**Kick-off: two-seat open rover for the lunar south pole**

Surface crews need to carry tools and samples further than they can walk in suits. We will build an open, unpressurised electric rover for two suited astronauts, two vehicles a year.

**Work.** It carries 275 kg a seat, suit and gear included. It drives at 10 km/h on the level, climbs 20° and turns on the spot. It must take 50 mm rocks at full speed and 100 mm rocks at 4 km/h, with at least 400 mm under the body at any load.

**Transport.** The vehicle may weigh 950 kg. On the lander it must fit 3.2 m long, 2.6 m wide and 2.6 m high, and get ready to drive with nobody there. The lander holds it from below with four M16 bolts, on a rectangle 1,815 mm long and 1,850 mm wide. Driving straight ahead, it may be 4.5 m long and 2.6 m wide.

**Energy and radio.** The system is 100 V. Plan for 1,500 W over an 8-hour drive. Parked and fully charged, it must outlast 354 hours of darkness. It recharges from the lander, or with at least 250 W from a sun that stays near the horizon. It needs an X band link to Earth on any heading.

**Surroundings.** Vacuum and abrasive dust; ground from −240 °C in permanent shadow to +110 °C in sun. It must drive on both.

**Safety.** Each rider's restraint takes 2,700 N, and each handhold 830 N from a suited hand. The emergency stop fits a panel hole to IEC 60947-5-1, and must still stop the drives if one of its channels fails.

**Cost.** Aim for €6 million a vehicle, without launch. Any tooling has to pay for itself within a handful of vehicles.

## Design

**What the wheels must carry**

Laden, the rover is 950 + 550 = 1,500 kg. At 1.62 m/s² that is 2,430 N, or 608 N a wheel if shared evenly. On 20° the slope takes 831 N. I allow a rolling resistance of 0.12 for loose soil, another 274 N. On a 400 mm wheel radius that makes (831 + 274) / 4 × 0.4 = 111 N m a wheel. On the level at 10 km/h the same resistance costs about 810 W at the treads, so 1,500 W leaves room for losses and electronics.

Six wheels would spread the load better, but I estimate a complete corner at 97 kg. Two more would add over 190 kg to a vehicle that has none to spare. I stay with four.

**Getting 4 m of rover into 3.2 m**

The body, from belly to antenna, needs about 2,260 mm of height. Fixed wheels with the required 400 mm below it would make 2,660 mm, over the lander's limit. So the wheels fold up beside the roof and the belly goes down on the lander.

Each wheel hangs on a 770 mm arm. A motor at the knuckle could turn the leg over as the arm folds, but that is four more drives. A link above the arm does it instead. Arm, link, knuckle and tub are nearly a parallelogram, so the leg stays near upright over the ride range. The lengths differ just enough that the knuckle turns over as the arm rises 100°. Folded, the body sets the length: 2,844 mm from nose cleats to rear handle.

The arm drive also lifts the rover off the lander. Standing level with the load shared evenly, an arm needs at most 608 N × 0.77 m = 468 N m; the rear arms need more, as riders and batteries sit behind the middle. A size 50 strain wave unit at 160 to 1 is rated at 611 N m, with 1,530 peak. Its crossed roller bearing carries the arm, and an 8 mm plate on the tub's side spreads the load. Lifting the laden belly off the ground asks an estimated 520 N m.

**Rocks against gear teeth**

Without springs, a rock would load the reducer's teeth directly. Inside its root, each arm therefore turns on a hub and rests on a die spring, 352 N/mm at 150 mm from the axis. Wheel, leg and knuckle weigh about 87 N on the Moon, so the spring holds (608 − 87) × 0.77 = 401 N m. It has about 100 mm of wheel travel left. At the bump stop it has been pressed 27 mm: 27 × 352 × 0.15 = 1,426 N m. A friction damper on the same lever needs no oil, but adds up to 190 N m, so the last 2 mm of the spring's stroke can pass the gear's peak.

**Wheels without air or rubber carcass**

A pneumatic tyre would lose its air and go hard in shadow. A rigid metal wheel is cheap, but hands every stone to the hub. I hang an 800 × 200 mm flexible band on steel cables: three 0.5 mm spring-steel hoops with silicone between and outside them. Each wheel has 192 cable legs, which pull on 96 blade springs inside an aluminium drum. After 60 mm the band meets a stop rim.

Each hub holds a frameless motor and a 50 to 1 reducer rated at 137 N m, against the 111 needed. Skid steering would plough the soil, and steering one axle can't turn the rover about its own middle. So all four wheels steer ±90°, and turning on the spot takes 57°. The steering axis passes through the middle of the tread. Scrub is then about 608 × 0.6 × 0.1 = 36 N m, against 134 rated.

In vacuum a motor's heat leaves mainly through its fit in the housing. 7075 grows away from the steel stator by 115 × 11.4e-6 × 110 = 0.144 mm between 20 and 130 °C. I shrink the 115 mm stators in by 0.18 mm, at least 0.151 with the tolerances against it, so they stay tight. Every motor has a brake and an absolute encoder.

**A body for two vehicles a year**

A carbon sandwich tub would be lighter, but its moulds would serve two vehicles a year. The cost aim settles it: 3 mm 5052 sheet, laser-cut, bent and welded, with sawn 6061 sections where it needs stiffness. None of our own parts is cast or injection-moulded. Arms, legs and knuckle plates are milled from 7075 plate, and one arm fits all four corners. Drive housings are turned. Armrest and display hood are printed in nylon. Fender halves are vacuum-formed ASA, all to one shape. The roll frame is 120 × 5 mm tube, bent soft and then aged.

Two M16 blocks on each side of the tub meet the lander's bolts.

**Living through the dark**

An 8-hour drive takes 12 kWh; the dark takes more. Asleep, I estimate a loss of 56 W, and 56 × 354 h = 19.8 kWh. Four packs of 100 V and 70 Ah hold 28 kWh. They stand under the seats on laminate posts, in blankets. The electronics' shelf stands on eight wax heat switches. Warm, they pass 8 × 0.75 = 6 W/K to the white case; cold, 0.064 W/K.

With the sun near the horizon, cells flat on the roof would see almost nothing. The rear panel carries them on its inner face and swings up 163° until it stands upright. Four modules of 55 W and two of 45 W give 310 W. Lifting the estimated 18 kg panel takes 18 × 1.62 × 0.79 = 23 N m of the actuator's 140. The antenna turns on two actuators of 52 N m. Its elevation axis runs along its length, so gravity asks little of them.

**Wires, boards and the stop**

A cable loop outside a joint would snag and collect dust. In the limbs the wires run along the arm and steering axes, where a joint only twists them, and bend at the knuckle inside the arm's fork. The solar lead still loops over its hinge, and the antenna's lead past its elevation joint. The limbs' wires part at plugs under the arm's cover and the hub's lid. Five identical boards drive three motors each. One channel of the stop button drops the main contactor; the other blocks every bridge and drops every brake.

**Building and mending**

Tub, console, roll frame, housing and case are welded and painted first. Boards, lamps and cameras follow, then arm drives, arms, steering units, legs and wheels. Panel and antenna come as units. The harnesses are tied down before packs, covers and seats close the body. For service, a seat lifts off after six screws and its two packs come out through the opening.

**Check against the brief**

- Payload: 450 N a seat on the Moon is in the loads above; the seats are to be tested.
- Speed: met without slip, 400°/s at the wheel is 10 km/h; slip in loose soil is to be tested.
- 20° slope: met on torque, 111 of 137 N m; grip is to be tested.
- Turning on the spot: met, with 57° of the 90° and 36 of 134 N m.
- Rocks: to be tested. I estimate 1,230 N m for 50 mm at 10 km/h and 1,400 for 100 mm at 4 km/h. The damper's 190 N m may come on top, and 1,590 would pass the gear's 1,530: the sum must be redone with it, and the damper set softer if need be. A 75 mm rock at full speed would reach the stop and exceed the gear's peak, so the crew must slow down.
- Clearance: met. With the arms 10° above level, a hard bump onto the springs' stops would leave 450 − 60 = 390 mm under the body for a moment, with the tyres pressed to their stops too. The controller therefore carries the arms 2° lower: 390 + 770 × (sin 10° − sin 8°) = 416 mm. Standing, with 90 mm of spring travel left, it is at least 506 mm. The legs beside the wheels reach down to 300 mm, or 240 with the tyres pressed to their stops.
- Mass: missed. I count 947 kg of parts and 4 kg of wire, 1 kg over. The rear case and its lid are 2 mm sheet, as 3 mm would add 1.75 m² × 2.7 kg/m² = 4.7 kg. The last kilogram must still be saved, and with it whatever the locks, umbilical release, antenna guard, heaters, tyre mesh and backing below add.
- Lander space: met, 2,844 × 2,340 × about 2,260 mm. Holding the folded limbs and the antenna through the launch: missed. The lander offers only four bolts, so both need remotely opened locks on the rover. Their places, and their sizes for the launch loads, have to be worked out.
- Getting ready unattended: missed as yet. The drives stay blocked until the umbilical's plug is out, so it needs a remote release, which isn't in the model yet. The unfolding is to be tested.
- Lander bolts: met in place and thread, four M16 on 1,815 × 1,850 mm; launch loads are to be tested. The rear case's end and its gasket stop flush with the blocks, as a 5 mm lap like the one at the top would meet the lander first.
- Driving size: met, 4,040 × 2,340 mm; with the wheels turned it is nearly 3 m wide.
- 100 V and the 8-hour drive: met, 12 of 28 kWh. A night must start with about 20 kWh in the packs, and more to warm drives and boards after it.
- 354 hours of dark: to be tested, as the 56 W is an estimate.
- Charging: met, 310 W with the tail parked toward the sun, and an umbilical socket for the lander.
- X band: azimuth covers ±180°, elevation −30 to +60°; the link is to be tested. While charging, "any heading" is missed: facing forward and right, the antenna would cut into the raised panel. The mast needs another place, unless the buyer lets the link pause. Only the controller keeps the antenna off the raised panel, and elevation has no hard stop; a mechanical guard has to be worked out.
- Temperature: missed. The tyre's silicone stiffens below about −110 °C, and drives and corner boards are unheated during sleep. ASA and nylon also need cold tests. On ground at +110 °C the fenders may need another plastic, as ASA softens near 100 °C, and how packs, boards and drives shed their heat there has to be worked out. Stainless wire mesh, spot-welded to the hoops, must replace the silicone, and its stiffness, welds, grip and weight be tested. At −40 °C white paint sheds about 150 W/m², so the four hub drives' 0.3 m² alone would take 45 W asleep, and the spare is (28,000 − 19,800) / 354 = 23 W. Drives and boards must therefore bear the cold asleep, which is to be tested, and be warmed before driving. The controllers warm the drives by a current in their windings; the boards need heaters, whose power and wiring have to be worked out.
- Dust: seals and covers are to be tested. So are lubricants, packs and boards in vacuum.
- Restraint: pulled forward and up at 45°, the belt bar sees 1,350 × 129 × 1.41 / 4,500 = 55 MPa, against a welded yield near 110; the seat's screws are to be tested.
- Handholds: missed as yet in the skin under them, and to be tested. The tubes hold by the sum. A console rail of 22 × 2 mm would see 61 MPa at its feet with the hand in the middle, but about 122 beside one foot, where welding has softened it to a yield near 110. These rails, and the roll frame's grab handles of the same size, are therefore 30 × 3 mm tube, for 830 × 85 / 1,565 = 45 MPa, and the small handles 22 × 3 mm, for 830 × 60 / 753 = 66 MPa. A side rail of 30 × 2 mm, pulled sideways at its bend, would see up to 830 × 294 / 1,155 = 211 MPa at the lower foot; it is 35 × 5 mm tube, for 830 × 294 / 3,114 = 78 MPa. That pull pries at the 3 mm skin with up to 830 × 300 / 60 = 4,150 N at each edge of the foot. The handles on the locker's door and the rear case's end have no feet, and pry at their 3 mm sheet with up to 830 × 60 / 22 = 2,260 N. The skin under all the rails' feet and under these two handles must be checked, and its backing worked out where it is too weak.
- Emergency stop: the panel hole is met, at 22.5 mm; the two channels are to be tested.
- Cost: not costed. Sheet metal, shared parts and a few simple forms instead of costly moulds serve it.

On Earth the rover stands on trestles or hangs from an offloader, as its drives are sized for the Moon.

The model below doesn't have the limb and antenna locks, the umbilical's remote release, the antenna's guard, the tyres' wire mesh, the boards' heaters or any backing under the rails' feet and the handles. I hold back its release until these and the other open points above are settled, the cold sleep and the weight among them.

design.py (build123d, millimetres) builds the pieces and their assembly, and ends with product, the parts list, where each made piece names the folder of its shop programs. Its other words: bodies: what moves as one, the first standing still; joins: how the copies of a body hold; joints: a tree, each at 0 in the pose drawn; stops: copies that meet at the end of a range; loops: pins that close a linkage; couples: gears, screws, belts and cables; rolls: how it runs on the floor; springs: their two ends; order: each copy with the way it comes from, and how far; show: about six seconds of the product at work; along: threaded on before the wire is fixed; carries: the load of its use; yearly: how many are made in a year; spec: the ratings, loads, sizes and flows of such a product; drives: what moves each axis; harnesses: wires and cables with their ends, holds and runs, cut to length; tolerances: datums, sizes and fits that matter, by piece. Part 1 of 6:

FILE: design.py
"""Two-seat lunar rover: four folding arms, four steered hub-driven cable wheels, a lifting solar panel and a pointing antenna."""

from collections import defaultdict, namedtuple
from math import asin, atan2, cos, degrees, dist, radians, sin, tan

from build123d import *


# ---------------------------------------------------------------- axes (front left corner; x forward, y left)
AXLE_X, TRACK_Y, WHEEL_R, WHEEL_W = 1600, 1050, 400, 200
ARM_LENGTH, ARM_RISE = 770, 10  # root to tip; degrees above level as it stands
TIP_X, TIP_Z = 1545, 1035  # pivot of the knuckle
ROOT_X, ROOT_Z = TIP_X - ARM_LENGTH * cos(radians(ARM_RISE)), TIP_Z - ARM_LENGTH * sin(radians(ARM_RISE))
# The link keeps the leg near upright over the ride range of 10 degrees up and 11 down, and turns it over when the arm folds up to the roof.
# Its lever about the knuckle's pivot is 165 as it stands and 107 at least, as the belly lands; there it is 27 degrees and 36 of length from dead centre.
LINK_ROOT, LINK_TIP, LINK_Y = (975, 1070), (1675, 1235), 950
LINK_LENGTH = dist(LINK_ROOT, LINK_TIP)
ARM_RANGE, STEER_RANGE = [-11, 100], [-90, 90]
HINGE_X, HINGE_Y, PANEL_RANGE = -590, 430, [0, 163]
MAST_X, MAST_Y, AZIMUTH = -485, 680, -85  # the antenna lies across the roof
AZIMUTH_RANGE, ELEVATION_RANGE = [-180, 180], [-30, 60]

# ---------------------------------------------------------------- screws
PITCH = {3: 0.5, 4: 0.7, 5: 0.8, 6: 1, 8: 1.25, 10: 1.5, 16: 2}
CORE = {3: 2.5, 4: 3.3, 5: 4.2, 6: 5, 8: 6.8, 10: 8.5, 16: 14}
CLEAR = {3: 3.4, 4: 4.5, 5: 5.5, 6: 6.6, 8: 9, 10: 11, 16: 16.25}
CAP_HEAD = {3: (5.5, 2.5), 4: (7, 3), 5: (8.5, 4), 6: (10, 5), 8: (13, 6), 10: (16, 8), 16: (24, 14)}  # ISO 4762: head, key
CLINCH_HOLE, STANDOFF_HOLE, COVER_HOLE, SPOT_FACE = 8.7, 4.2, 7.5, 15
Grommet = namedtuple("Grommet", "hole bore wall")
GROMMETS = {"Large": Grommet(12, 8, 6), "Small": Grommet(10, 6, 6), "Roof": Grommet(25, 19, 6), "Side": Grommet(25, 19, 3)}
LEAD_IN, PILOT, PLAY, WASHER_T = 0.5, 3, 0.1, 1.6

# ---------------------------------------------------------------- drives
# z runs from the reducer's rear face toward the motor; the leads lie on +x.
Reducer = namedtuple("Reducer", "size ratio od flange pcd screw body depth out_z bore shaft out_d out_pcd out_screw in_d in_pcd")
WHEEL_GEAR = Reducer(40, 50, 175, 14, 158, 6, 140, 40, 30, 46, 55, 118, 88, 6, 64, 55)
ARM_GEAR = Reducer(50, 160, 214, 18, 195, 8, 175, 48, 35, 46, 55, 150, 120, 8, 64, 55)
STEER_GEAR = Reducer(32, 160, 147, 11, 132, 5, 115, 32.5, 25, 36, 44, 97, 72, 5, 54, 45)
Motor = namedtuple("Motor", "od stack winding gap_d bore slots poles stub hollow bearing drum_z wall_z back_z brake_d brake_l brake_pcd brake_screw tie_r tie lead_r lead_d cover_d end_z tube exit_r screws shrink")
LARGE = Motor(115, 25, 6.5, 87, 72, 24, 28, 25, 18, 37, 41, 56, 68, 87, 30, 72, 5, 52, 6, 50, 10, 132, 148, 16, 36, (40, 40, 16), 0.18)  # screws: lengths for rotor, brake and cover
SMALL = Motor(85, 13, 5.5, 63, 51, 18, 20, 20, 15, 32, 31, 38, 47, 58, 14, 51, 3, 35.5, 4, 35.5, 9, 96, 89, 13, 28, (30, 20, 50), 0.14)  # shrink: the stator's interference, on the diameter
LONG = LARGE._replace(stack=50, drum_z=66, wall_z=81, back_z=93, brake_l=40, end_z=183, screws=(40, 50, 100))  # the arms' motor
BOLTS, INPUT_BOLTS, ROTOR_COUNTERBORE = 12, 6, 8
INPUT_Z, ROTOR_Z, STACK_Z, AIR_GAP, STATOR_RIM = 8, 12, 14, 0.6, 2
BEARING_W, OUTPUT_PROUD, COVER_WALL, COVER_END = 7, 5, 4, 6
# A stator is chilled to -40 C and shrunk into its housing at 120 C. The fit is the way out for its heat, and stays tight up to 130 C
KEY_PIN, KEY_PIN_L, KEY_DEPTH = 4, 8, 1.5  # a pin keys each stator
ROTOR_PIN_Z = ROTOR_Z + 4  # a pin drives each rotor too; its shaft is titanium, so that cold draws the steel ring tighter on its glue
ENCODER_D, ENCODER_L, ENCODER_PITCH, SHAFT_FLAT = 44, 10, 37, 1
SEAL_SQUEEZE, FELT_SQUEEZE, FELT_T = 0.6, 1.5, 4
NECK_D, SPIGOT = 150, 4  # the large housings' pilot and the spigot for their covers
CAP_D, CAP_L, GLAND_D, GLAND_Z, GLAND_FLAT = 150, 44, 16, 126, 72  # the hub drive's end cap, which is its terminal box
CAP_FLANGE, CAP_BORE, CAP_NOTCH, CAP_LID_PCD, CAP_LID_SCREWS = 5, 90, 14, 136, 6  # it is screwed on by an inner flange, and closed by a lid
RELEASE_SCREWS = [(0, 36), (0, -36)]  # on the larger brakes; on a hub a key reaches them through two plugged holes in the lid

# ---------------------------------------------------------------- wheel (z outboard from its middle)
HOOP_T, LAYER_T, TREAD_T = 0.5, 4, 3
BAND_R = WHEEL_R - TREAD_T - 3 * HOOP_T - 2 * LAYER_T
STOP_R, STOP_T, STOP_Z = BAND_R - 60, 5, 30  # the tread meets the stop rim after 60
DRUM_R, DRUM_T, DRUM_W = 235, 4, 196
DISC_T, DISC_Z, DISC_WINDOWS = 5, 26, 12
HUB_D, HUB_BORE, HUB_END, HUB_PCD, HUB_SCREWS, HUB_WEB = 128, 104, 58, 116, 8, 9
# The blade springs lie inside the drum, with their roots on a spacer. A cable draws its blade outward until the drum stops it, at 550 of its 965 MPa.
SPRINGS, SPRING_T, SPRING_W, SPACER_T, COMB_RIVETS, WELD_GAP = 48, 1.5, 22, 2, 12, 0.15
SPRING_Z, SPRING_ROOT, EYE_Z, SPRING_TIP, STUD_HOLE = 36, 52, 91, 96, 5.5
SPACER_R = DRUM_R - DRUM_T - WELD_GAP - SPACER_T
COMB_R = SPACER_R - WELD_GAP - SPRING_T
SPOKE_D, FERRULE_D, TERMINAL_D, SPOKE_LEGS = 1.6, 4, 8, ((9, 80), (-9, 52))  # each leg: degrees round the wheel, z at the tread
STUD_L, SPOKE_NUT, T_HEAD, T_NECK, T_FLANGE, T_SLOT, T_POCKET = 10, (7, 5), (9.4, 3.6, 1.5), (3.4, 0.65), 13, (10, 4), 11
HUB_COVER_D, HUB_COVER_T, CENTRE_CAP_D, CENTRE_HOLE = 160, 4, 70, 40
FENDER_R, FENDER_W, FENDER_T, FENDER_EDGE, FENDER_INNER, FENDER_DRAFT, FENDER_SEAM = 420, 120, 3, 30, 345, 3, 0.5
NUT_PLATE_R, NUT_PLATE_W, NUT_PLATE_T, NUT_PLATE_ARC = 362, 24, 10, 120
FENDER_SCREWS = [(NUT_PLATE_R, y) for y in (-40, -18, 18, 40)]

# ---------------------------------------------------------------- leg, knuckle and arm
LEG_Y, LEG_T, LEG_HALF, LEG_WEB, LEG_FLOOR = TRACK_Y - FENDER_W, 55, 60, 12, 8
HUB_SEAT = LEG_Y + WHEEL_GEAR.out_z - TRACK_Y
HEAD_Z, HEAD_T, HEAD_WEB = 822, 33, 13
LEG_SCREWS = [(across, deep) for across in (-34, 34) for deep in (13, 42)]
LEG_DOWELS = [(across, LEG_T / 2) for across in (-49, 49)]
LEG_BUNDLE, ARM_BUNDLE = 8, 10
LEG_CLIPS, HEAD_CLIP, CLIP_REACH = (204, 300), 85, 11
STEER_Z = HEAD_Z + HEAD_T - PILOT + STEER_GEAR.out_z + STEER_GEAR.depth
FLAT_Y, FLAT_Z, KNUCKLE_TOP = 50, 916, 975
CHEEK_T, HORN_T = 16, 50
CHEEK_SCREWS = [(x, z) for x in (-40, 40) for z in (932, 961)]
CHEEK_DOWELS = [(low[0], (low[1] + high[1]) / 2) for low, high in zip(CHEEK_SCREWS[::2], CHEEK_SCREWS[1::2])]  # carry the wheel's pull
DOWEL_L, LEG_DOWEL, CHEEK_DOWEL = 24, 6, 10
PIN_D, PIN_HEAD, PIN_PCD, BUSH_D, BUSH_L, BUSH_FLANGE = 20, 50, 36, 23, 21.5, 1.5
ARM_W, ARM_ROOT_R, ARM_TIP_R, ARM_WALL, ARM_WEB, ARM_COVER_T = 96, 100, 34, 7, 12, 2
ARM_Y = TRACK_Y - ARM_W / 2
ARM_RIBS, ARM_RIB, ARM_COVER_END = (106, 205, 320, 435, 550, 660), 14, 730
FORK_GAP, FORK_X, FORK_CUTTER, FORK_PATH = 36, 720, 125, 58
ARM_WAY, ARM_WAY_Z = 34, 64  # cable way through the ribs
# Suspension, inside the arm's root: the arm turns on a hub on the reducer's output, and the hub's lever carries it on a coil spring with a friction damper
JOURNAL_D, ROOT_BUSH_T, ROOT_BUSH_L, THRUST_D, ROOT_POCKET_D, ARM_WEB_Z = 140, 2.5, 8, 166, 168, 10.5
ARM_HUB_BORE, LEVER_BORE, LEVER_T, LEVER_Z = 84, 96, 20, ARM_WEB_Z + ARM_WEB + ROOT_BUSH_T
# It is drawn as the rover's weight holds it on Earth, on the bump stop; laden on the Moon, with the arms carried 2 degrees lower, the tub rides 125 higher.
COIL_D, COIL_BORE, COIL_FREE, COIL_RATE, COIL_X, COIL_ROOM, BUMP = 50, 25, 115, 352, 150, 75, 9  # BUMP: degrees of travel
COIL_WIRE, COIL_TURNS = (11.5, 9, 1.5), 9
COIL_Z, COIL_SEAT_T, BUFFER_D, BUFFER_L, LEVER_SCREW_SINK = LEVER_Z + LEVER_T / 2, 4, 25, 10, 7
COIL_POST_D, COIL_POST_L, WALL_SCREW_Y, SEAT_THREAD = 16, 48, 82, 16  # the two seats' posts meet as the bump stop
COIL_FITTED, LEVER_FACE, LEVER_BACK = 2 * (COIL_POST_L - COIL_SEAT_T), 2 * COIL_POST_L - COIL_ROOM, 40
DAMPER_R, DAMPER_ANGLE, DAMPER_PAD_D, DAMPER_BORE, DISC_SPRING_D, DISC_STACK = 102, -20, 36, 16.3, 31.5, 5.6  # its two pads slip at 190 N m
DAMPER_POST_D, DAMPER_POST_L, DAMPER_HEAD_D, DAMPER_SLOT = 16, 37, 22, 17
DAMPER_SHOULDER = LEVER_T + 2 * ROOT_BUSH_T + DISC_STACK
ROD_D, ROD_THREAD, LINK_BOLT, ROD_END_D, ROD_END_L, ROD_END_NECK, BALL_D, BALL_W, THIN_NUT = 28, 32, 16, 42, 66, 32, 28.5, 21, 8
LINK_WASHER_D, LINK_WASHER_T, LINK_BLOCK = 40, 6, (50, 20, 80)
JAW_GAP, JAW_DEPTH, JAW_ANGLE, JAW_R, JAW_T = BALL_W + 2 * LINK_WASHER_T + PLAY, 23, 30, 24, 12  # both rod ends sit between two jaws
SEAM_W, SEAM_DEPTH = 4, 0.6

# ---------------------------------------------------------------- tub
SKIN, PLATE_T, NUT_RING_T, GRATING_T = 3, 8, 10, 5
TUB_X, TUB_Y, BELLY_Z = 1020, 900, 450
INSIDE_Y, FLOOR_Z = TUB_Y - SKIN, BELLY_Z + SKIN
BOX_X, DECK_Z, SEAT_Z = 620, 1015, 930  # the nose and tail boxes begin at BOX_X
BOX_MID = (BOX_X + TUB_X) / 2
SILL_W, SILL_H, TUNNEL_Y = 60, 40, 110
SILLS = [s * y for y in (INSIDE_Y - SILL_W / 2, TUNNEL_Y + SILL_W / 2) for s in (1, -1)]
SHELF_Z, SHELF_T, WINDOW = 700, 4, (190, 110)  # boards and cables lie at one level
LANES = dict(zip(("packs", "drives", "solar", "lamps", "console", "buses", "coax", "roof"), range(-77, 78, 22)))
SEAT_WINDOW, DECK_WINDOW, DECK_WINDOW_X, SEAL_T, SEAL_LAP = (136, 50), (110, 150), -760, 10, 11  # slit foam seals close the cable ways round each bundle
RISERS = {"solar": (-25, -55), "lamps": (25, -55), "roof": (-25, 55), "coax": (25, 55)}  # through the tail deck
SEALS = {  # the bundles that pass, and their diameters
    "Tail seal": {"packs": 11, "drives": 8, "lamps": 7.5, "console": 9, "buses": 10, "coax": 4},
    "Seat seal": {"drives": 8, "lamps": 7.5, "console": 9, "buses": 8.5, "coax": 4},
    "Nose seal": {"drives": 8, "lamps": 7.5, "buses": 8.5, "coax": 4},
    "Deck seal": {"solar": 4.5, "lamps": 7.5, "roof": 11, "coax": 6},
}
HATCH, HATCH_Y, HATCH_LAP = (270, 480), 400, 24
BAY, BAY_X, BAY_Y = (510, 436), -305, 450  # battery opening under each seat
PACK, PACK_PITCH, PACK_FEET, BEARER = (430, 200, 360), 212, (460, 140), (40, 15)
PACK_FOOT, PACK_POST, BLANKET_T = (488, 12), (16, 8.5, 20), 4  # each pack's feet are clamped between laminate posts, and it wears a blanket
LOCKER, LOCKER_AT = (260, 200), (-190, 630)
NOSE_DOOR, NOSE_DOOR_Z = (900, 140), 605
NOSE_SLAT, NOSE_SLAT_Z, NOSE_PAD, NOSE_PAD_AT = (1120, 8, 3), (464, 480, 496), (240, 22), (250, 730)
LAMP, LAMP_PITCH, NOSE_LAMP, ROOF_LAMP_Y = (280, 64, 24), 220, (580, 880), 320
CAMERA_HOLE, NOSE_CAMERA_Y, ROOF_CAMERAS = 16, 390, (-70, 0, 70)
HOLD_DOWN, HOLD_DOWN_TAPER, HOLD_DOWN_X, HOLD_DOWN_THREAD = (50, 110, 130), 30, {1: 955, -1: -860}, (16, 40)
# Behind each end of a hold-down a rib joins side, sill, belly and shelf; its tabs are welded through side and belly. The nose plate backs the foremost end
HOLD_RIB_W, HOLD_RIB_TAB, HOLD_RIB_TABS = 130, 50, (530, 645)
HOLD_RIB_FOOT = (SILL_W + HOLD_RIB_W) / 2
HOLD_RIB_X = [x + k * (HOLD_DOWN[2] - SHELF_T) / 2 for x in HOLD_DOWN_X.values() for k in (1, -1)][1:]
NOSE_BEAM, NOSE_BEAM_Z, NOSE_CLEATS, NOSE_RIB_AT = (60, 30, 1520), DECK_Z - 40, (150, 440, 690), (748, 880)
GASKET_T, GASKET_SEATED, HATCH_RIB, HATCH_RIB_X = 3, 2, (20, 20, 2, 460), 100  # silicone foam under the covers over the boards
SEAT_GASKET_T, SEAT_GASKET_SEATED, SLIT = 1, 0.8, 0.4
CASE_L, CASE_Y, CASE_TOP, CASE_KNEE, CASE_FOOT, CASE_T = 690, 440, 900, 660, 320, 2  # avionics case behind the tail
CASE_X = -TUB_X - CASE_L / 2
CASE_LEDGE = (20, 12)
# The case's shelf stands in a blanket, on wax heat switches: warm, they pass its heat to the white case; cold, they open
WARM_SHELF, LINER_T, LINER_TOP, SHELF_LEDGE, HEAT_SWITCH = (680, 864), 3, 882, (40, 12), (32, 16)
SHELF_LEDGE_Y, SHELF_LEDGE_Z = CASE_Y - CASE_T - SHELF_LEDGE[0] / 2, SHELF_Z - SHELF_T - HEAT_SWITCH[1] - SHELF_LEDGE[1] / 2
HEAT_SWITCH_X = (-150, -60, 200, 290)
HEAT_SWITCHES = [(x, side * SHELF_LEDGE_Y) for x in HEAT_SWITCH_X for side in (1, -1)]

# ---------------------------------------------------------------- cab
SLOPE, SLOPE_Z = 17, 1000  # the back leans forward from this height
LEAN, KNEE_Z, TOP_Z, TOP_T = 17, 1400, 2250, 6  # the sides lean in from the knee
ARCH_X, ARCH_LEAN, ARCH_W, HEADER_Z, GUSSET_Z, WALL_RECESS = -540, 9.5, 80, 2080, 1315, 26
POST_D, POST_WALL, POST_BEND, POST_PLAY, POST_FLOAT = 120, 5, 240, 0.2, 6
POST_X, POST_Y, POST_LEAN, POST_KNEE_Z, RAIL_X, RAIL_Y, RAIL_Z = 865, 820, 15, 1430, 735, 560, 2180
ROOF_Y, ROOF_Z, ROOF_TOP, ROOF_REAR, ROOF_FRONT, ROOF_T, LIP = RAIL_Y - POST_D / 2, 2120, 2245, -388, 740, 2, 34
LIGHT_BAR_CHIN = (230, 28, 45)  # half width of the chin, width of the end tabs, and how far both hang down
PANEL_T, PANEL_GAP, PANEL_RIB, PANEL_RIB_L, PANEL_RIB_Y = 2, 6, (40, 20), 1234, 445
# The drive strap goes through the skin and is welded between two ribs; a rib across the foot joins all four, rests on bumpers and takes the latch's bolt
FOOT_RIB, FOOT_RIB_UP, STRAP_FOOT, STRAP_TOE = (20, 20, PANEL_T, 1600), 36, 1180, 1060
BUMPER, BUMPER_Y = (22, 12.5), (250, 760)
LATCH, LATCH_AT, LATCH_BOLT, LATCH_HOLE, LATCH_REACH, LATCH_STROKE, LATCH_SCREWS = (30, 52, 64), (-1008, -70), 8, 10, 18, 10, [(6, -18), (6, 18)]
PANEL_ROWS = ((-10, 860), (410, 893), (1290, 632))  # up the slope, half width
SOLAR, SOLAR_PLACES = (370, 560), [(y, s) for y in (-235, 235) for s in (330, 970)]
WING_SOLAR, WING_SOLAR_AT = (300, 560), (620, 330)
SOLAR_GAP_UP = 650  # the modules' leads meet between the two rows
PANEL_PADS = [(y, up) for y in (-250, 250) for up in (390, 1140)]
GRAB_D, GRAB_SPAN, GRAB_REACH, RAIL_D = 30, 400, 85, 35
SIDE_RAIL_X, SIDE_RAIL_Y, SIDE_RAIL_Z, RAIL_FOOT_R, RAIL_FOOT_T, TOE_HOLD_Z = -50, 850, 1230, 30, 6, 610
SPINE_X, SPINE_FOOT, ARMREST_Z, HOOD_Z = -435, 1130, 1270, 1600
SPINE_SCREWS = [(SPINE_X - 28, z) for z in (1180, 1590, 2000)]
CONSOLE_FRONT = [(BOX_X, SEAT_Z), (290, SEAT_Z), (290, 1170), (690, 1470), (770, HOOD_Z)]
CONSOLE_TOP = [(640, HOOD_Z), (290, ARMREST_Z), (-150, ARMREST_Z), (-150, SPINE_FOOT), (SPINE_X, SPINE_FOOT)]
CONSOLE_SEAMS = [((x, SEAT_Z + 10), (x, ARMREST_Z - 35)) for x in (-110, 20, 150)] + [((start, z), (280, z)) for start, z in ((SPINE_X + 10, 1040), (-140, 1160))]
SPINE_SEAM_X, SPINE_SEAM_Z, HEADER_GUSSETS = (-510, -590), (1400, 1850), (230, 355, 480)
ARMREST, ARMREST_X, HOOD, HOOD_X, SHELL = (336, 320, 80), 105, (190, 320, 150), 705, 4
STICK_X, STOP_X, KEY_X = 105, -20, -105  # on the armrest
TONGUE, TONGUE_SCREW_Z, ARMREST_TONGUES, HOOD_TONGUES = (30, 12, 24), -14, (-110, 110), (-25, 25)  # screwed inside the console's sides
TONGUE_Y, INSERT_D = TUNNEL_Y - SKIN - 2 * PLAY, 7
CONSOLE_SCREWS = [(x + dx, z + TONGUE_SCREW_Z) for x, z, row in ((ARMREST_X, ARMREST_Z, ARMREST_TONGUES), (HOOD_X, HOOD_Z, HOOD_TONGUES)) for dx in row]
SEAT_LEAN, SEAT_POST, SEAT_POST_X, SEAT_POST_Y, SEAT_POST_L = 10, (30, 60), -225, 130, 680
BELT_BAR, BELT_BAR_L, BELT_BAR_X, BELT_BOLT, BELT_THREAD, BELT_W, BELT_X = 30, 550, -194.7, 10, 26, 46, -90  # lap belts
SERVO_D, SERVO_L, SERVO_OUT, SERVO_PCD, SERVO_OUT_PCD, SERVO_AXIS, BRACKET_T = 90, 96, 8, 68, 46, 72, 6
PANEL_SERVO_D = 107
BRACKET_FOOT = 50  # from the bracket's face to the middle of its foot
BRACKET_W, BRACKET_R, YOKE_BACK, YOKE_SOLE = 84, 40, 16, 12  # an actuator's bracket is milled; the antenna bends its sole with 17 MPa for each g
SERVO_PORTS, SERVO_PORT_OUT, SERVO_PORT_Z = (11, -11), 11, -4  # the sockets for motor and signals
HINGE_BUSH_D, DRIVE_STRAP_T, SHOULDER_L = 12, 12, 16  # the outer straps float 4.5 each way on their shoulder screws
HINGE_Z = TOP_Z + TOP_T + SERVO_AXIS
ANTENNA, ANTENNA_ROOT_T, ANTENNA_SCREWS = (660, 310, 40), 16, (-120, -60, 60, 120)
ANTENNA_FEED, ANTENNA_FLOOR, FRONT_END = (-270, 40), 4, (90, 50, 24)
MAST_D, MAST_L, SERVO_BORE, MAST_WAY_Z, CABLE_HOLE = 92, 120, 20, 2195, 24  # the antenna's cables run up the azimuth axis
MAST_WALL, MAST_SPIGOT_L, MAST_SPIGOT_BORE, MAST_SCREWS = 4, 30, 68, (45, 135, 225, 315)
MAST_GUSSET_X, MAST_GUSSET_H, TOP_RIB_H = 38, 200, 45
WHIPS = [(690, 440), (690, 370)]

# ---------------------------------------------------------------- electronics
BOARD, BOARD_T, STANDOFF_L, SOCKET_PITCH = (240, 150), 1.6, 14, 76
BOARD_HOLES = [(SOCKET_PITCH * (k - 1.5), y) for k in range(4) for y in (-69, 69)]
COLD_BAR, COLD_BAR_Y, GAP_PAD_T = (220, 25, 8), 36, 2.5  # under a drive board's bridges
PEGS = {"Mega-Fit": (5.7, 0, 7.95), "Mini-Fit": (4.2, 0, 6.2), "Micro-Fit": (3, 2.15, 4.2)}  # Molex headers: pitch; pegs from the end pins and from the edge
Socket = namedtuple("Socket", "family x edge nets")
SOCKETS = {  # J1 onward: place along the board's front (1) or rear (-1) edge, and the nets from pin 1 on
    "Drive board": {
        "supply": Socket("Mega-Fit", -SOCKET_PITCH, -1, ["GND", "VBUS"]),
        "data": Socket("Micro-Fit", SOCKET_PITCH, -1, 2 * ["CAN_H", "CAN_L", "RUN+", "RUN-"]),
        "motor 1": Socket("Mega-Fit", -2.5 - SOCKET_PITCH, 1, 2 * ["U1", "V1", "W1"]),
        "axis 1": Socket("Micro-Fit", 21 - SOCKET_PITCH, 1, "+5V GND ENC_A1 ENC_B1 TEMP1 GND FEED1 BRAKE1".split()),
        **{f"axis {k}": Socket("Mini-Fit", SOCKET_PITCH * (k - 2), 1, f"+5V GND ENC_A{k} ENC_B{k} TEMP{k} GND U{k} FEED{k} V{k} BRAKE{k} W{k} GND".split()) for k in (2, 3)},
    },
    "Power board": {
        "packs": Socket("Mega-Fit", SOCKET_PITCH, 1, 5 * ["GND"] + [f"PACK{k}" for k in range(1, 5)] + ["SHORE"]),
        "drives": Socket("Mega-Fit", 0, 1, 5 * ["GND"] + ["CHOPPER"] + [f"DRIVE{k}" for k in range(1, 6)] + ["DUMP"]),
        "solar": Socket("Mini-Fit", -SOCKET_PITCH, 1, ["GND", "GND", "SOLAR1", "SOLAR2"]),
        "contactor": Socket("XT90", 0, -1, ["MAIN", "VBUS"]),
        "units": Socket("Mini-Fit", SOCKET_PITCH, -1, "GND GND GND PRIME CHARGE CONVERTER SOLAR_FUSED COIL+".split()),
    },
    "Control board": {
        "supply": Socket("Mini-Fit", SOCKET_PITCH, -1, "GND COIL+ COIL+ +28V COIL- PRIME".split()),
        "hosts": Socket("Micro-Fit", -SOCKET_PITCH, -1, "GND HOST_L HOST_L GND GND GND COMPUTER1 HOST_H HOST_H COMPUTER2 RADIO HEATER".split()),
        "buses": Socket("Micro-Fit", -SOCKET_PITCH, 1, "END_L CAN_L RUN- PACK_END_L PACK_L GND KEY_FEED END_H CAN_H RUN+ PACK_END_H PACK_H TETHER KEY".split()),
        "console": Socket("Micro-Fit", 0, 1, "GND +5V RUN+ COIL+ HOST_L GND +5V STICK_X STICK_Y STOP_FEED STOP_FEED HOST_H DISPLAY TRIGGER".split()),
        "lamps": Socket("Micro-Fit", SOCKET_PITCH, 1, 2 * ["NOSE_LAMPS"] + 2 * ["ROOF_LAMPS"] + ["LATCH", "GND"] + 5 * ["LAMPS"] + ["LATCHED"]),
    },
}
Unit = namedtuple("Unit", "length width height places ports")
UNITS = {  # bought boxes in the avionics case: sizes, places from its middle, and sockets across the front
    "Computer": Unit(150, 90, 50, [(-262, 21), (-262, 170)], [0]),
    "Radio": Unit(150, 90, 50, [(-262, 310)], [0]),
    "Converter": Unit(150, 90, 45, [(-262, -150)], [-20, 20]),
    "Contactor": Unit(70, 60, 70, [(-230, -260)], [-10]),
    "Charge regulator": Unit(150, 90, 55, [(-262, -375)], [0]),
    "Survival heater": Unit(150, 30, 30, [(-262, -65)], [0]),
    "Braking resistor": Unit(200, 72, 42, [], [0]),
    "Blocking diode": Unit(70, 30, 30, [], [0]),
}
TAIL_UNITS = {"Braking resistor": (15, -215), "Blocking diode": (-55, -135)}  # on the tail shelf
CASE_BOARDS = {"Drive board": (60, 310), "Control board": (60, -55), "Power board": (60, -310)}
UNIT_FOOT, PORT_Z, SOCKET_L, SMA_D = 4, 20, 10, 6.35
COAX_PORTS, LINK_PORTS, STUDS = [(50, y) for y in (-25, 0, 25)], [(-50, 0), (-15, 0)], (15, -15)
UMBILICAL_Z, UMBILICAL_D, UMBILICAL_L = 970, 25, 16
PACK_UNIT, TIE_MOUNT, TIE_HEIGHT = (120, 80, 24), (20, 14, 5), 9

UP = (Align.CENTER, Align.CENTER, Align.MIN)
DOWN = (Align.CENTER, Align.CENTER, Align.MAX)
CUT = Mode.SUBTRACT
# Free sheet edges in the crew's reach are dressed to a full radius before painting; they are drawn square


# ================================================================ sketches and features
def outline(points, plane=Plane.XY):
    """A closed outline; a third number rounds that corner."""
    with BuildSketch() as sketch:
        with BuildLine():
            Polyline(*[p[:2] for p in points], close=True)
        make_face()
        for x, y, radius in (p for p in points if len(p) == 3):
            fillet(sketch.vertices().sort_by_distance((x, y, 0))[0], radius)
    face = sketch.sketch.face()
    return plane * (face if face.normal_at().Z > 0 else -face)


def half_section(points):
    """(radius, z) points of a turned piece."""
    return outline(points, Plane.XZ)


def ring_section(inner, outer, start, end):
    return half_section([(inner, start), (outer, start), (outer, end), (inner, end)])


def folded(points, t, plane=Plane.XY):
    """Section of a bent sheet: the points are one face, the metal lies to their left, and the inside radius is 1.5 t."""
    line = [Vector(*p) for p in points]
    ways = [(b - a).normalized() for a, b in zip(line, line[1:])]
    near, far = [], []
    for k, p in enumerate(line):
        a, b = ways[max(k - 1, 0)], ways[min(k, len(ways) - 1)]
        q, turn = p + Vector(-a.Y - b.Y, a.X + b.X) * (t / (1 + a.dot(b))), a.cross(b).Z
        radii = [(), ()] if abs(turn) < 1e-6 else [(2.5 * t,), (1.5 * t,)][:: 1 if turn > 0 else -1]
        near.append((p.X, p.Y, *radii[0]))
        far.append((q.X, q.Y, *radii[1]))
    return outline(near + far[::-1], plane)


def both_sides(half):
    """An outline that is symmetric about x = 0, from its right half."""
    return half + [(-p[0], *p[1:]) for p in half[::-1]]


def lever(r0, r1, length, z=0):
    """Two round ends and their tangents, along x."""
    lean = asin((r0 - r1) / length)
    a, b = (r0 * sin(lean), r0 * cos(lean)), (length + r1 * sin(lean), r1 * cos(lean))
    with BuildSketch(Plane.XY.offset(z)) as sketch:
        with BuildLine():
            Line((a[0], -a[1]), (b[0], -b[1]))
            ThreePointArc((b[0], -b[1]), (length + r1, 0), b)
            Line(b, a)
            ThreePointArc(a, (-r0, 0), (a[0], -a[1]))
        make_face()
    return sketch.sketch


def window(inner, outer, count, spoke, radius):
    """One of a ring of windows between straight spokes."""
    half = [r * tan(radians(180 / count)) - spoke / 2 for r in (inner, outer)]
    return outline([(inner, -half[0], radius), (outer, -half[1], radius), (outer, half[1], radius), (inner, half[0], radius)])


def circle_of(pcd, count, start=None):
    start = 180 / count if start is None else start
    return [(pcd / 2 * cos(radians(start + 360 * k / count)), pcd / 2 * sin(radians(start + 360 * k / count))) for k in range(count)]


def grid(length, width, nx=2, ny=2, at=(0, 0)):
    """Points round the rim of a rectangle."""
    return [(at[0] + length * (i / (nx - 1) - 0.5), at[1] + width * (j / (ny - 1) - 0.5)) for i in range(nx) for j in range(ny) if i in (0, nx - 1) or j in (0, ny - 1)]


def cover_screws(opening, at=(0, 0)):
    """Screws along the two sides of a hatch that run along x."""
    return grid(opening[0] + HATCH_LAP, opening[1] + HATCH_LAP, 7 if opening == NOSE_DOOR else 3, 2, at)


def drill(points, d, plane=Plane.XY, depth=None):
    """Holes through all, or so deep below the plane."""
    with Locations(*[plane.location * Pos(*p) for p in points]):
        if depth:
            Cylinder(d / 2, depth, align=DOWN, mode=CUT)
        else:
            Cylinder(d / 2, 4000, mode=CUT)


def tap(points, d, plane, depth):
    """Blind threads below the plane, with the core hole two pitches deeper."""
    drill(points, d, plane, depth)
    drill(points, CORE[d], plane, depth + 2 * PITCH[d])


def seams(lines, z):
    """Sketch of the seam lines on a face, each between two points."""
    with BuildSketch(Plane.XY.offset(z)) as sketch:
        for a, b in lines:
            with Locations((Vector(a) + Vector(b)) / 2):
                SlotCenterToCenter(dist(a, b), SEAM_W, degrees(atan2(b[1] - a[1], b[0] - a[0])))
    return sketch.sketch


def sockets(points, size, plane, square=False):
    """The sockets of a bought unit, standing on the plane."""
    with Locations(*[plane.location * Pos(*p) for p in points]):
        if square:
            Box(size, size, SOCKET_L, align=UP)
        else:
            Cylinder(size / 2, SOCKET_L, align=UP)


def below(z):
    """The plane at z, seen from underneath."""
    return Plane((0, 0, z), (1, 0, 0), (0, 0, -1))


def bent_tube(points, d, wall, radius):
    with BuildPart() as tube:
        with BuildLine() as path:
            FilletPolyline(*points, radius=radius)
        with BuildSketch(Plane(points[0], z_dir=Vector(points[1]) - Vector(points[0]))):
            Circle(d / 2)
            Circle(d / 2 - wall, mode=CUT)
        sweep(path=path.wire())
    return tube.part


def box_tube(width, height, wall, length):
    """Along z, about its middle."""
    with BuildPart() as tube:
        with BuildSketch():
            Rectangle(width, height)
            Rectangle(width - 2 * wall, height - 2 * wall, mode=CUT)
        extrude(amount=length / 2, both=True)
    return tube.part


def ring(inner, outer, start, end):
    with BuildPart() as piece:
        revolve(ring_section(inner, outer, start, end))
    return piece.part


# ================================================================ drives: bought parts
def output_face(gear):
    return -gear.depth - gear.out_z


def make_reducer_case(gear):
    seat, front = -gear.depth, output_face(gear) + OUTPUT_PROUD
    with BuildPart() as case:
        revolve(half_section([(gear.shaft / 2 + 0.5, 0), (gear.body / 2 - 1, 0), (gear.body / 2, -1), (gear.body / 2, seat), (gear.od / 2, seat),
                              (gear.od / 2, seat - gear.flange), (gear.body / 2, seat - gear.flange), (gear.body / 2, front),
                              (gear.out_d / 2 + 0.4, front), (gear.out_d / 2 + 0.4, seat - 2), (gear.shaft / 2 + 0.5, seat - 2)]))
        drill(circle_of(gear.pcd, BOLTS), CLEAR[gear.screw])
    return case.part


def make_reducer_output(gear):
    with BuildPart() as output:  # runs on the unit's crossed roller bearing
        revolve(ring_section(gear.shaft / 2 + 0.4, gear.out_d / 2, output_face(gear), -gear.depth - 2.3))
        drill(circle_of(gear.out_pcd, BOLTS), gear.out_screw, below(output_face(gear)), 2 * gear.out_screw + 1)
    return output.part


def make_reducer_input(gear):
    with BuildPart() as shaft:
        revolve(half_section([(gear.bore / 2, output_face(gear) + 1), (gear.shaft / 2, output_face(gear) + 1), (gear.shaft / 2, 0.4),
                              (gear.in_d / 2, 0.4), (gear.in_d / 2, INPUT_Z), (gear.bore / 2, INPUT_Z)]))
        drill(circle_of(gear.in_pcd, INPUT_BOLTS), 4, Plane.XY.offset(INPUT_Z), 10)
    return shaft.part


def make_stator(motor):
    with BuildPart() as stack:
        revolve(ring_section(motor.gap_d / 2, motor.od / 2, STACK_Z, STACK_Z + motor.stack))
        with Locations((0, 0, STACK_Z)), PolarLocations(motor.gap_d / 2, motor.slots):
            Box(2.4, 1.2, motor.stack, align=UP, mode=CUT)  # slot mouths
        with Locations((0, motor.od / 2, STACK_Z)):
            Box(KEY_PIN + PLAY, 2 * KEY_DEPTH + 1, motor.stack, align=UP, mode=CUT)  # keyway
    return stack.part


def make_windings(motor):
    inner, outer = motor.gap_d / 2 + 1.3, motor.od / 2 - STATOR_RIM - 1
    with BuildPart() as windings:
        for z in (STACK_Z - motor.winding, STACK_Z + motor.stack):
            revolve(ring_section(inner, outer, z, z + motor.winding))
    return windings.part


def make_rotor(motor):
    outer = motor.gap_d / 2 - AIR_GAP
    with BuildPart() as rotor:
        revolve(ring_section(motor.bore / 2, outer, ROTOR_Z, ROTOR_Z + motor.stack + 4))
        with Locations((0, 0, ROTOR_Z)), PolarLocations(outer, motor.poles):
            Box(5, 0.5, motor.stack + 4, align=UP, mode=CUT)  # between the magnets
        with Locations((motor.bore / 2, 0, ROTOR_Z)):
            Box(2 * KEY_DEPTH + 1, KEY_PIN + PLAY, ROTOR_PIN_Z - ROTOR_Z + KEY_PIN / 2 + 0.5, align=UP, mode=CUT)  # keyway
    return rotor.part


def make_bearing_inner(motor):
    return ring(motor.stub / 2, motor.stub / 2 + 1.9, 0, BEARING_W)


def make_bearing_outer(motor):
    return ring(motor.stub / 2 + 1.95, motor.bearing / 2, 0, BEARING_W)


def brake_end(motor):
    return motor.back_z + motor.brake_l


def flatted_bore(motor, z):
    with BuildSketch(Plane.XY.offset(z)) as bore:
        Circle(motor.stub / 2 + 0.02)
        with Locations((motor.stub - SHAFT_FLAT + 0.02, 0)):
            Rectangle(motor.stub, motor.stub, mode=CUT)
    return bore.sketch


def make_brake(motor):
    with BuildPart() as brake:
        revolve(ring_section(motor.stub / 2 + 3.4, motor.brake_d / 2, motor.back_z, brake_end(motor)))
        revolve(ring_section(1, motor.brake_pcd / 2 - 4, motor.back_z + 2.7, motor.back_z + 6.3), mode=CUT)
        drill(circle_of(motor.brake_pcd, 3), CLEAR[motor.brake_screw])
        drill(circle_of(ENCODER_PITCH, 2), 3, Plane.XY.offset(brake_end(motor)), 7)
        if motor is not SMALL:
            with Locations(*[(*p, brake_end(motor)) for p in RELEASE_SCREWS]):
                add(make_cap_screw(4, 2))
    return brake.part


def make_brake_disc(motor):
    with BuildPart() as disc:
        revolve(ring_section(1, motor.stub / 2 + 3, motor.back_z + 1, motor.back_z + 12))
        revolve(ring_section(1, motor.brake_pcd / 2 - 5, motor.back_z + 3, motor.back_z + 6))
        extrude(flatted_bore(motor, motor.back_z), 14, mode=CUT)
    return disc.part


def make_encoder(motor):
    with BuildPart() as reader:
        revolve(ring_section(motor.stub / 2 + 3, ENCODER_D / 2, 0, ENCODER_L))
        drill(circle_of(ENCODER_PITCH, 2), CLEAR[3])
    return reader.part


def make_encoder_ring(motor):
    with BuildPart() as magnet:
        revolve(ring_section(1, motor.stub / 2 + 2.6, 1, ENCODER_L - 1))
        extrude(flatted_bore(motor, 0), ENCODER_L, mode=CUT)
    return magnet.part


def make_dust_seal(gear):
    """Drawn free: it is stretched over the reducer's case, and its lip is pressed back by the face of the part on the output."""
    r, lip = gear.body / 2 - SEAL_SQUEEZE, output_face(gear) + PILOT - SEAL_SQUEEZE
    with BuildPart() as seal:
        revolve(half_section([(r, lip + 6), (r, lip + 2.6), (r + 3, lip), (r + 4, lip), (r + 2.5, lip + 3), (r + 3.5, lip + 3.5), (r + 3.5, lip + 6)]))
    return seal.part


def make_felt_ring(motor, gear):
    return ring(motor.tube / 2 - FELT_SQUEEZE, gear.bore / 2, 0, FELT_T)  # keeps dust out of the reducer's bore, and runs on the cable tube


def make_grommet(hole, bore, wall):
    r = hole / 2
    with BuildPart() as grommet:
        revolve(half_section([(bore / 2, 2), (r + 2, 2), (r + 2, 0), (r, 0), (r, -wall), (r + 1, -wall), (r, -wall - 1), (bore / 2, -wall - 1)]))
    return grommet.part


def make_gland():
    with BuildPart() as gland:  # M16 x 1.5
        Cylinder(GLAND_D / 2, 8, align=DOWN)
        with BuildSketch():
            RegularPolygon(10, 6, major_radius=False)
        extrude(amount=12)
        revolve(half_section([(0, 12), (9.5, 12), (9.5, 18, 3), (0, 18)]))
        drill([(0, 0)], LEG_BUNDLE)
    return gland.part


# ================================================================ drives: turned pieces
def rotor_shaft_profile(motor, gear):
    end, stub, drum, cup = brake_end(motor) + ENCODER_L, motor.stub / 2, motor.bore / 2 - 0.02, gear.in_d / 2 + 0.02
    return [(motor.hollow / 2, INPUT_Z), (cup, INPUT_Z), (cup, 4.5), (cup + LEAD_IN, 4), (drum + 4, 4), (drum + 4, ROTOR_Z), (drum, ROTOR_Z),
            (drum, motor.drum_z - LEAD_IN), (drum - LEAD_IN, motor.drum_z), (stub + 1.5, motor.drum_z), (stub + 1.5, motor.wall_z),
            (stub, motor.wall_z), (stub, end - LEAD_IN), (stub - LEAD_IN, end), (motor.hollow / 2, end)]


def rotor_screw_seat(motor):
    return min(motor.drum_z, LARGE.drum_z)


def rotor_shaft(motor, gear):
    with BuildPart() as shaft:
        revolve(half_section(rotor_shaft_profile(motor, gear)))
        drill(circle_of(gear.in_pcd, INPUT_BOLTS), CLEAR[4])
        drill(circle_of(gear.in_pcd, INPUT_BOLTS), ROTOR_COUNTERBORE, below(rotor_screw_seat(motor)), motor.stack)
        with Locations((motor.stub - SHAFT_FLAT, 0, motor.back_z)):  # the flat drives brake disc and encoder ring
            Box(motor.stub, motor.stub, motor.brake_l + ENCODER_L, align=UP, mode=CUT)
        seat = Plane.YZ.offset(motor.bore / 2)
        drill([(0, ROTOR_PIN_Z)], KEY_PIN, seat, KEY_PIN_L - KEY_DEPTH)
        with Locations(seat.location * Pos(0, ROTOR_PIN_Z, KEY_DEPTH - KEY_PIN_L - 0.5)):  # the drill runs on beyond the reamer
            Cylinder(KEY_PIN / 2 - 0.1, 1, align=UP, mode=CUT)
            Cone(0, KEY_PIN / 2 - 0.1, 1.15, align=DOWN, mode=CUT)
    return shaft.part


def make_large_rotor_shaft():
    return rotor_shaft(LARGE, WHEEL_GEAR)


def make_long_rotor_shaft():
    return rotor_shaft(LONG, ARM_GEAR)


def make_small_rotor_shaft():
    return rotor_shaft(SMALL, STEER_GEAR)


def housing_bores(motor, gear, mouth):
    """From the rear wall forward: the bearing's seat, the stator's seat and the reducer's pilot."""
    seat, stator, pilot, shoulder = motor.bearing / 2, (motor.od - motor.shrink) / 2, gear.body / 2 + 0.03, STACK_Z + motor.stack
    floor = motor.wall_z + BEARING_W + 0.5
    return [(seat - 2, motor.back_z), (seat - 2, floor), (seat, floor), (seat, motor.wall_z + LEAD_IN), (seat + LEAD_IN, motor.wall_z),
            (motor.od / 2 - STATOR_RIM, motor.wall_z), (motor.od / 2 - STATOR_RIM, shoulder), (stator, shoulder), (stator, 2), (stator + 1, 1),
            (pilot, 1), (pilot, mouth + 1), (pilot + 1, mouth)]


def key_pin_z(motor):
    return STACK_Z + motor.stack - 6.5


def motor_holes(motor):
    """Threads for the brake and the cover, the way of the motor's leads, and the seat of the stator's key pin."""
    wall, depth = Plane.XY.offset(motor.back_z), motor.back_z - motor.wall_z
    drill(circle_of(motor.brake_pcd, 3), motor.brake_screw, wall, depth)
    drill(circle_of(2 * motor.tie_r, 3), motor.tie, wall, depth)
    drill([(motor.lead_r, 0)], motor.lead_d, wall, depth)
    drill([(0, key_pin_z(motor))], KEY_PIN, Plane.XZ, motor.od)

def large_housing_tail(motor, start):
    r, spigot, z = motor.cover_d / 2, motor.cover_d / 2 - COVER_WALL - PLAY / 2, motor.back_z
    return [(NECK_D / 2, start - 1), (NECK_D / 2 - 1, start), (r, start), (r, z - SPIGOT), (spigot, z - SPIGOT), (spigot, z - LEAD_IN), (spigot - LEAD_IN, z)]


def hub_housing_profile():
    mouth, r = LEG_WEB - WHEEL_GEAR.depth, WHEEL_GEAR.od / 2
    return housing_bores(LARGE, WHEEL_GEAR, mouth) + [(r, mouth), (r, mouth + 14), (NECK_D / 2, mouth + 14)] + large_housing_tail(LARGE, 26)


def make_hub_housing():
    with BuildPart() as housing:
        revolve(half_section(hub_housing_profile()))
        drill(circle_of(WHEEL_GEAR.pcd, BOLTS), WHEEL_GEAR.screw)
        motor_holes(LARGE)
    return housing.part


ARM_DRIVE_Y = ARM_Y + PILOT + output_face(ARM_GEAR)
# Of the arm reducer's twelve screws, two close the drive on the bench and ten go on through the tub's side; two more hold the nut ring in place.
ARM_KEEPERS = circle_of(ARM_GEAR.pcd, BOLTS, 0)[::BOLTS // 2]
ARM_BOLTS = [p for p in circle_of(ARM_GEAR.pcd, BOLTS, 0) if p not in ARM_KEEPERS]


def arm_housing_profile():
    mouth, r, foot = -ARM_GEAR.depth, ARM_GEAR.od / 2, ARM_DRIVE_Y - TUB_Y - PLATE_T
    return housing_bores(LONG, ARM_GEAR, mouth) + [(r - 1, mouth), (r, mouth + 1), (r, foot), (NECK_D / 2, foot)] + large_housing_tail(LONG, foot + PLATE_T)


def make_arm_housing():
    with BuildPart() as housing:
        revolve(half_section(arm_housing_profile()))
        drill(ARM_BOLTS, CLEAR[ARM_GEAR.screw])
        tap(ARM_KEEPERS, ARM_GEAR.screw, below(-ARM_GEAR.depth), 20)
        motor_holes(LONG)
    return housing.part


def steering_housing_profile():
    mouth, r, top, well = -STEER_GEAR.depth, STEER_GEAR.od / 2, KNUCKLE_TOP - STEER_Z, SMALL.cover_d / 2 + PLAY / 2
    return housing_bores(SMALL, STEER_GEAR, mouth) + [(r, mouth), (r, top - 4), (r - 4, top), (well + LEAD_IN, top), (well, top - LEAD_IN), (well, SMALL.back_z)]


def make_steering_housing():
    with BuildPart() as housing:
        revolve(half_section(steering_housing_profile()))
        tap(circle_of(STEER_GEAR.pcd, BOLTS), STEER_GEAR.screw, below(-STEER_GEAR.depth), 11)
        motor_holes(SMALL)
        for side in (1, -1):  # flats for the horn and the cheek
            with Locations((0, side * (FLAT_Y + 20), FLAT_Z - STEER_Z)):
                Box(STEER_GEAR.od, 40, 80, align=UP, mode=CUT)
            flat = Plane((0, side * FLAT_Y, -STEER_Z), (-side, 0, 0), (0, side, 0))
            tap(CHEEK_SCREWS, 8, flat, 13)
            drill(CHEEK_DOWELS, CHEEK_DOWEL, flat, DOWEL_L / 2 + 1)
            drill(CHEEK_DOWELS, CHEEK_DOWEL - 0.2, flat, DOWEL_L / 2 + 2)
    return housing.part


def cover_profile(motor, mouth):
    r, end, hole = motor.cover_d / 2, motor.end_z, motor.tube / 2 + PLAY / 2
    return [(hole, end), (hole, end - COVER_END), (r - COVER_WALL, end - COVER_END), (r - COVER_WALL, mouth + LEAD_IN), (r - COVER_WALL + LEAD_IN, mouth),
            (r - LEAD_IN, mouth), (r, mouth + LEAD_IN), (r, end - 3), (r - 3, end)]


def arm_motor_cover_profile():
    return cover_profile(LONG, LONG.back_z - SPIGOT)


def steering_cover_profile():
    return cover_profile(SMALL, SMALL.back_z)


def motor_cover(motor, profile, grommet):
    with BuildPart() as cover:
        revolve(half_section(profile))
        drill(circle_of(2 * motor.tie_r, 3), CLEAR[motor.tie])
        drill([(motor.exit_r, 0)], grommet.hole)
    return cover.part


def make_arm_motor_cover():
    return motor_cover(LONG, arm_motor_cover_profile(), GROMMETS["Large"])


def make_steering_cover():
    return motor_cover(SMALL, steering_cover_profile(), GROMMETS["Small"])


def hub_motor_cover_profile():
    r, bore, seat, rim = LARGE.cover_d / 2, LARGE.cover_d / 2 - COVER_WALL, LARGE.back_z, LARGE.end_z - COVER_END
    mouth, flare = seat - SPIGOT + 2 * PLAY, LARGE.end_z - CAP_L
    return [(bore + LEAD_IN, rim), (bore, rim - LEAD_IN), (bore, seat + CAP_FLANGE), (CAP_BORE / 2, seat + CAP_FLANGE), (CAP_BORE / 2, seat), (bore, seat),
            (bore, mouth + LEAD_IN), (bore + LEAD_IN, mouth), (r, mouth), (r, flare - 9), (CAP_D / 2, flare), (CAP_D / 2, rim)]


def make_hub_motor_cover():
    with BuildPart() as cover:
        revolve(half_section(hub_motor_cover_profile()))
        drill(circle_of(2 * LARGE.tie_r, 3), CLEAR[LARGE.tie])
        with BuildSketch(Plane.XY.offset(LARGE.back_z)):  # passes the motor's leads
            SlotCenterPoint((LARGE.lead_r / 2, 0), (LARGE.lead_r, 0), CAP_NOTCH)
        extrude(amount=CAP_FLANGE, mode=CUT)
        with Locations((GLAND_FLAT + 10, 0, GLAND_Z)):
            Box(20, CAP_D, 100, mode=CUT)
        drill([(0, GLAND_Z)], GLAND_D, Plane.YZ.offset(GLAND_FLAT), 14)  # gland thread, M16 x 1.5
        tap(circle_of(CAP_LID_PCD, CAP_LID_SCREWS), 4, Plane.XY.offset(LARGE.end_z - COVER_END), 12)
    return cover.part


def hub_motor_lid_profile():
    r, spigot = CAP_D / 2, (LARGE.cover_d - PLAY) / 2 - COVER_WALL
    return [(0, COVER_END), (0, -2), (spigot - LEAD_IN, -2), (spigot, LEAD_IN - 2), (spigot, 0), (r, 0), (r, COVER_END - 2), (r - 2, COVER_END)]


def make_hub_motor_lid():
    with BuildPart() as lid:
        revolve(half_section(hub_motor_lid_profile()))
        drill(circle_of(CAP_LID_PCD, CAP_LID_SCREWS), CLEAR[4])
        drill(RELEASE_SCREWS, 6)
    return lid.part


def make_arm_cable_tube():
    return ring(LONG.tube / 2 - 1, LONG.tube / 2, output_face(ARM_GEAR) - 2, LONG.end_z)


def make_steering_cable_tube():
    return ring(SMALL.tube / 2 - 1, SMALL.tube / 2, output_face(STEER_GEAR) + 10.5, SMALL.end_z)


SHROUD_R, SHROUD_L = ARM_GEAR.od / 2 + PLAY, 48


def make_root_shroud():
    return ring(SHROUD_R, SHROUD_R + SKIN, 0, SHROUD_L)


def make_nut_ring():
    with BuildPart() as nut_ring:  # inside the tub
        revolve(ring_section(ARM_GEAR.pcd / 2 - 12, ARM_GEAR.od / 2 + 1, 0, NUT_RING_T))
        drill(ARM_BOLTS, ARM_GEAR.screw)
        drill(ARM_KEEPERS, CLEAR[ARM_GEAR.screw])
    return nut_ring.part


# ================================================================ wheel
def wheel_hub_profile():
    seat, face, pilot, r = HUB_SEAT, HUB_SEAT - PILOT, WHEEL_GEAR.out_d / 2 + PLAY / 2, HUB_D / 2
    return [(25, seat + HUB_WEB), (25, seat), (pilot, seat), (pilot, face + LEAD_IN), (pilot + LEAD_IN, face), (74, face), (74, face + 8), (r, face + 20),
            (r, HUB_END - 1), (r - 1, HUB_END), (HUB_BORE / 2, HUB_END), (HUB_BORE / 2, seat + HUB_WEB)]


def make_wheel_hub():
    with BuildPart() as hub:
        revolve(half_section(wheel_hub_profile()))
        drill(circle_of(WHEEL_GEAR.out_pcd, BOLTS), CLEAR[WHEEL_GEAR.out_screw])
        tap(circle_of(HUB_PCD, HUB_SCREWS), 5, Plane.XY.offset(HUB_END), 10)
    return hub.part


def make_hub_disc():
    with BuildPart() as disc:
        with BuildSketch():
            Circle(DRUM_R - DRUM_T - WELD_GAP)
            Circle(HUB_D / 2 + WELD_GAP, mode=CUT)
            with PolarLocations(0, DISC_WINDOWS):
                add(window(88, 136, DISC_WINDOWS, 14, 12), mode=CUT)
            with PolarLocations(0, DISC_WINDOWS, 180 / DISC_WINDOWS):
                add(window(152, 212, DISC_WINDOWS, 14, 14), mode=CUT)
        extrude(amount=DISC_T)
    return disc.part


def make_stop_rim():
    with BuildPart() as rim:
        with BuildSketch():
            Circle(STOP_R)
            Circle(DRUM_R + WELD_GAP, mode=CUT)
            with PolarLocations(0, SPRINGS):
                add(window(258, STOP_R - 14, SPRINGS, 10, 7), mode=CUT)
        extrude(amount=STOP_T)
    return rim.part


RIVET_Z, RIVET_HOLE, RIVET_GRIP = (SPRING_Z + SPRING_ROOT) / 2, 4.1, round(DRUM_R - COMB_R, 1)
RIVET_ANGLES = [360 * (k + 0.5) / COMB_RIVETS for k in range(COMB_RIVETS)]
SPRING_ANGLES = [360 * (k + 0.5) / SPRINGS for k in range(SPRINGS)]


def radial(angle, r, z):
    """A place on a drum, with its z pointing outward."""
    return Rot(0, 0, angle) * Pos(r, 0, z) * Rot(0, 90, 0)


def make_wheel_drum():
    with BuildPart() as drum:
        revolve(ring_section(DRUM_R - DRUM_T, DRUM_R, -DRUM_W / 2, DRUM_W / 2))
        with Locations(*[radial(a, DRUM_R, side * RIVET_Z) for a in RIVET_ANGLES for side in (1, -1)]):
            Cylinder(RIVET_HOLE / 2, 4 * DRUM_T, mode=CUT)
        with Locations(*[radial(a, DRUM_R, side * EYE_Z) for a in SPRING_ANGLES for side in (1, -1)]):
            Cylinder(STUD_HOLE / 2, 4 * DRUM_T, mode=CUT)
    return drum.part


def make_spring_spacer():
    with BuildPart() as spacer:  # sets the blades' travel
        revolve(ring_section(SPACER_R, SPACER_R + SPACER_T, SPRING_Z, SPRING_ROOT))
        with Locations(*[radial(a, SPACER_R, RIVET_Z) for a in RIVET_ANGLES]):
            Cylinder(RIVET_HOLE / 2, 10, mode=CUT)
    return spacer.part


SPRING_GAP = radians(360 / SPRINGS) * COMB_R - SPRING_W
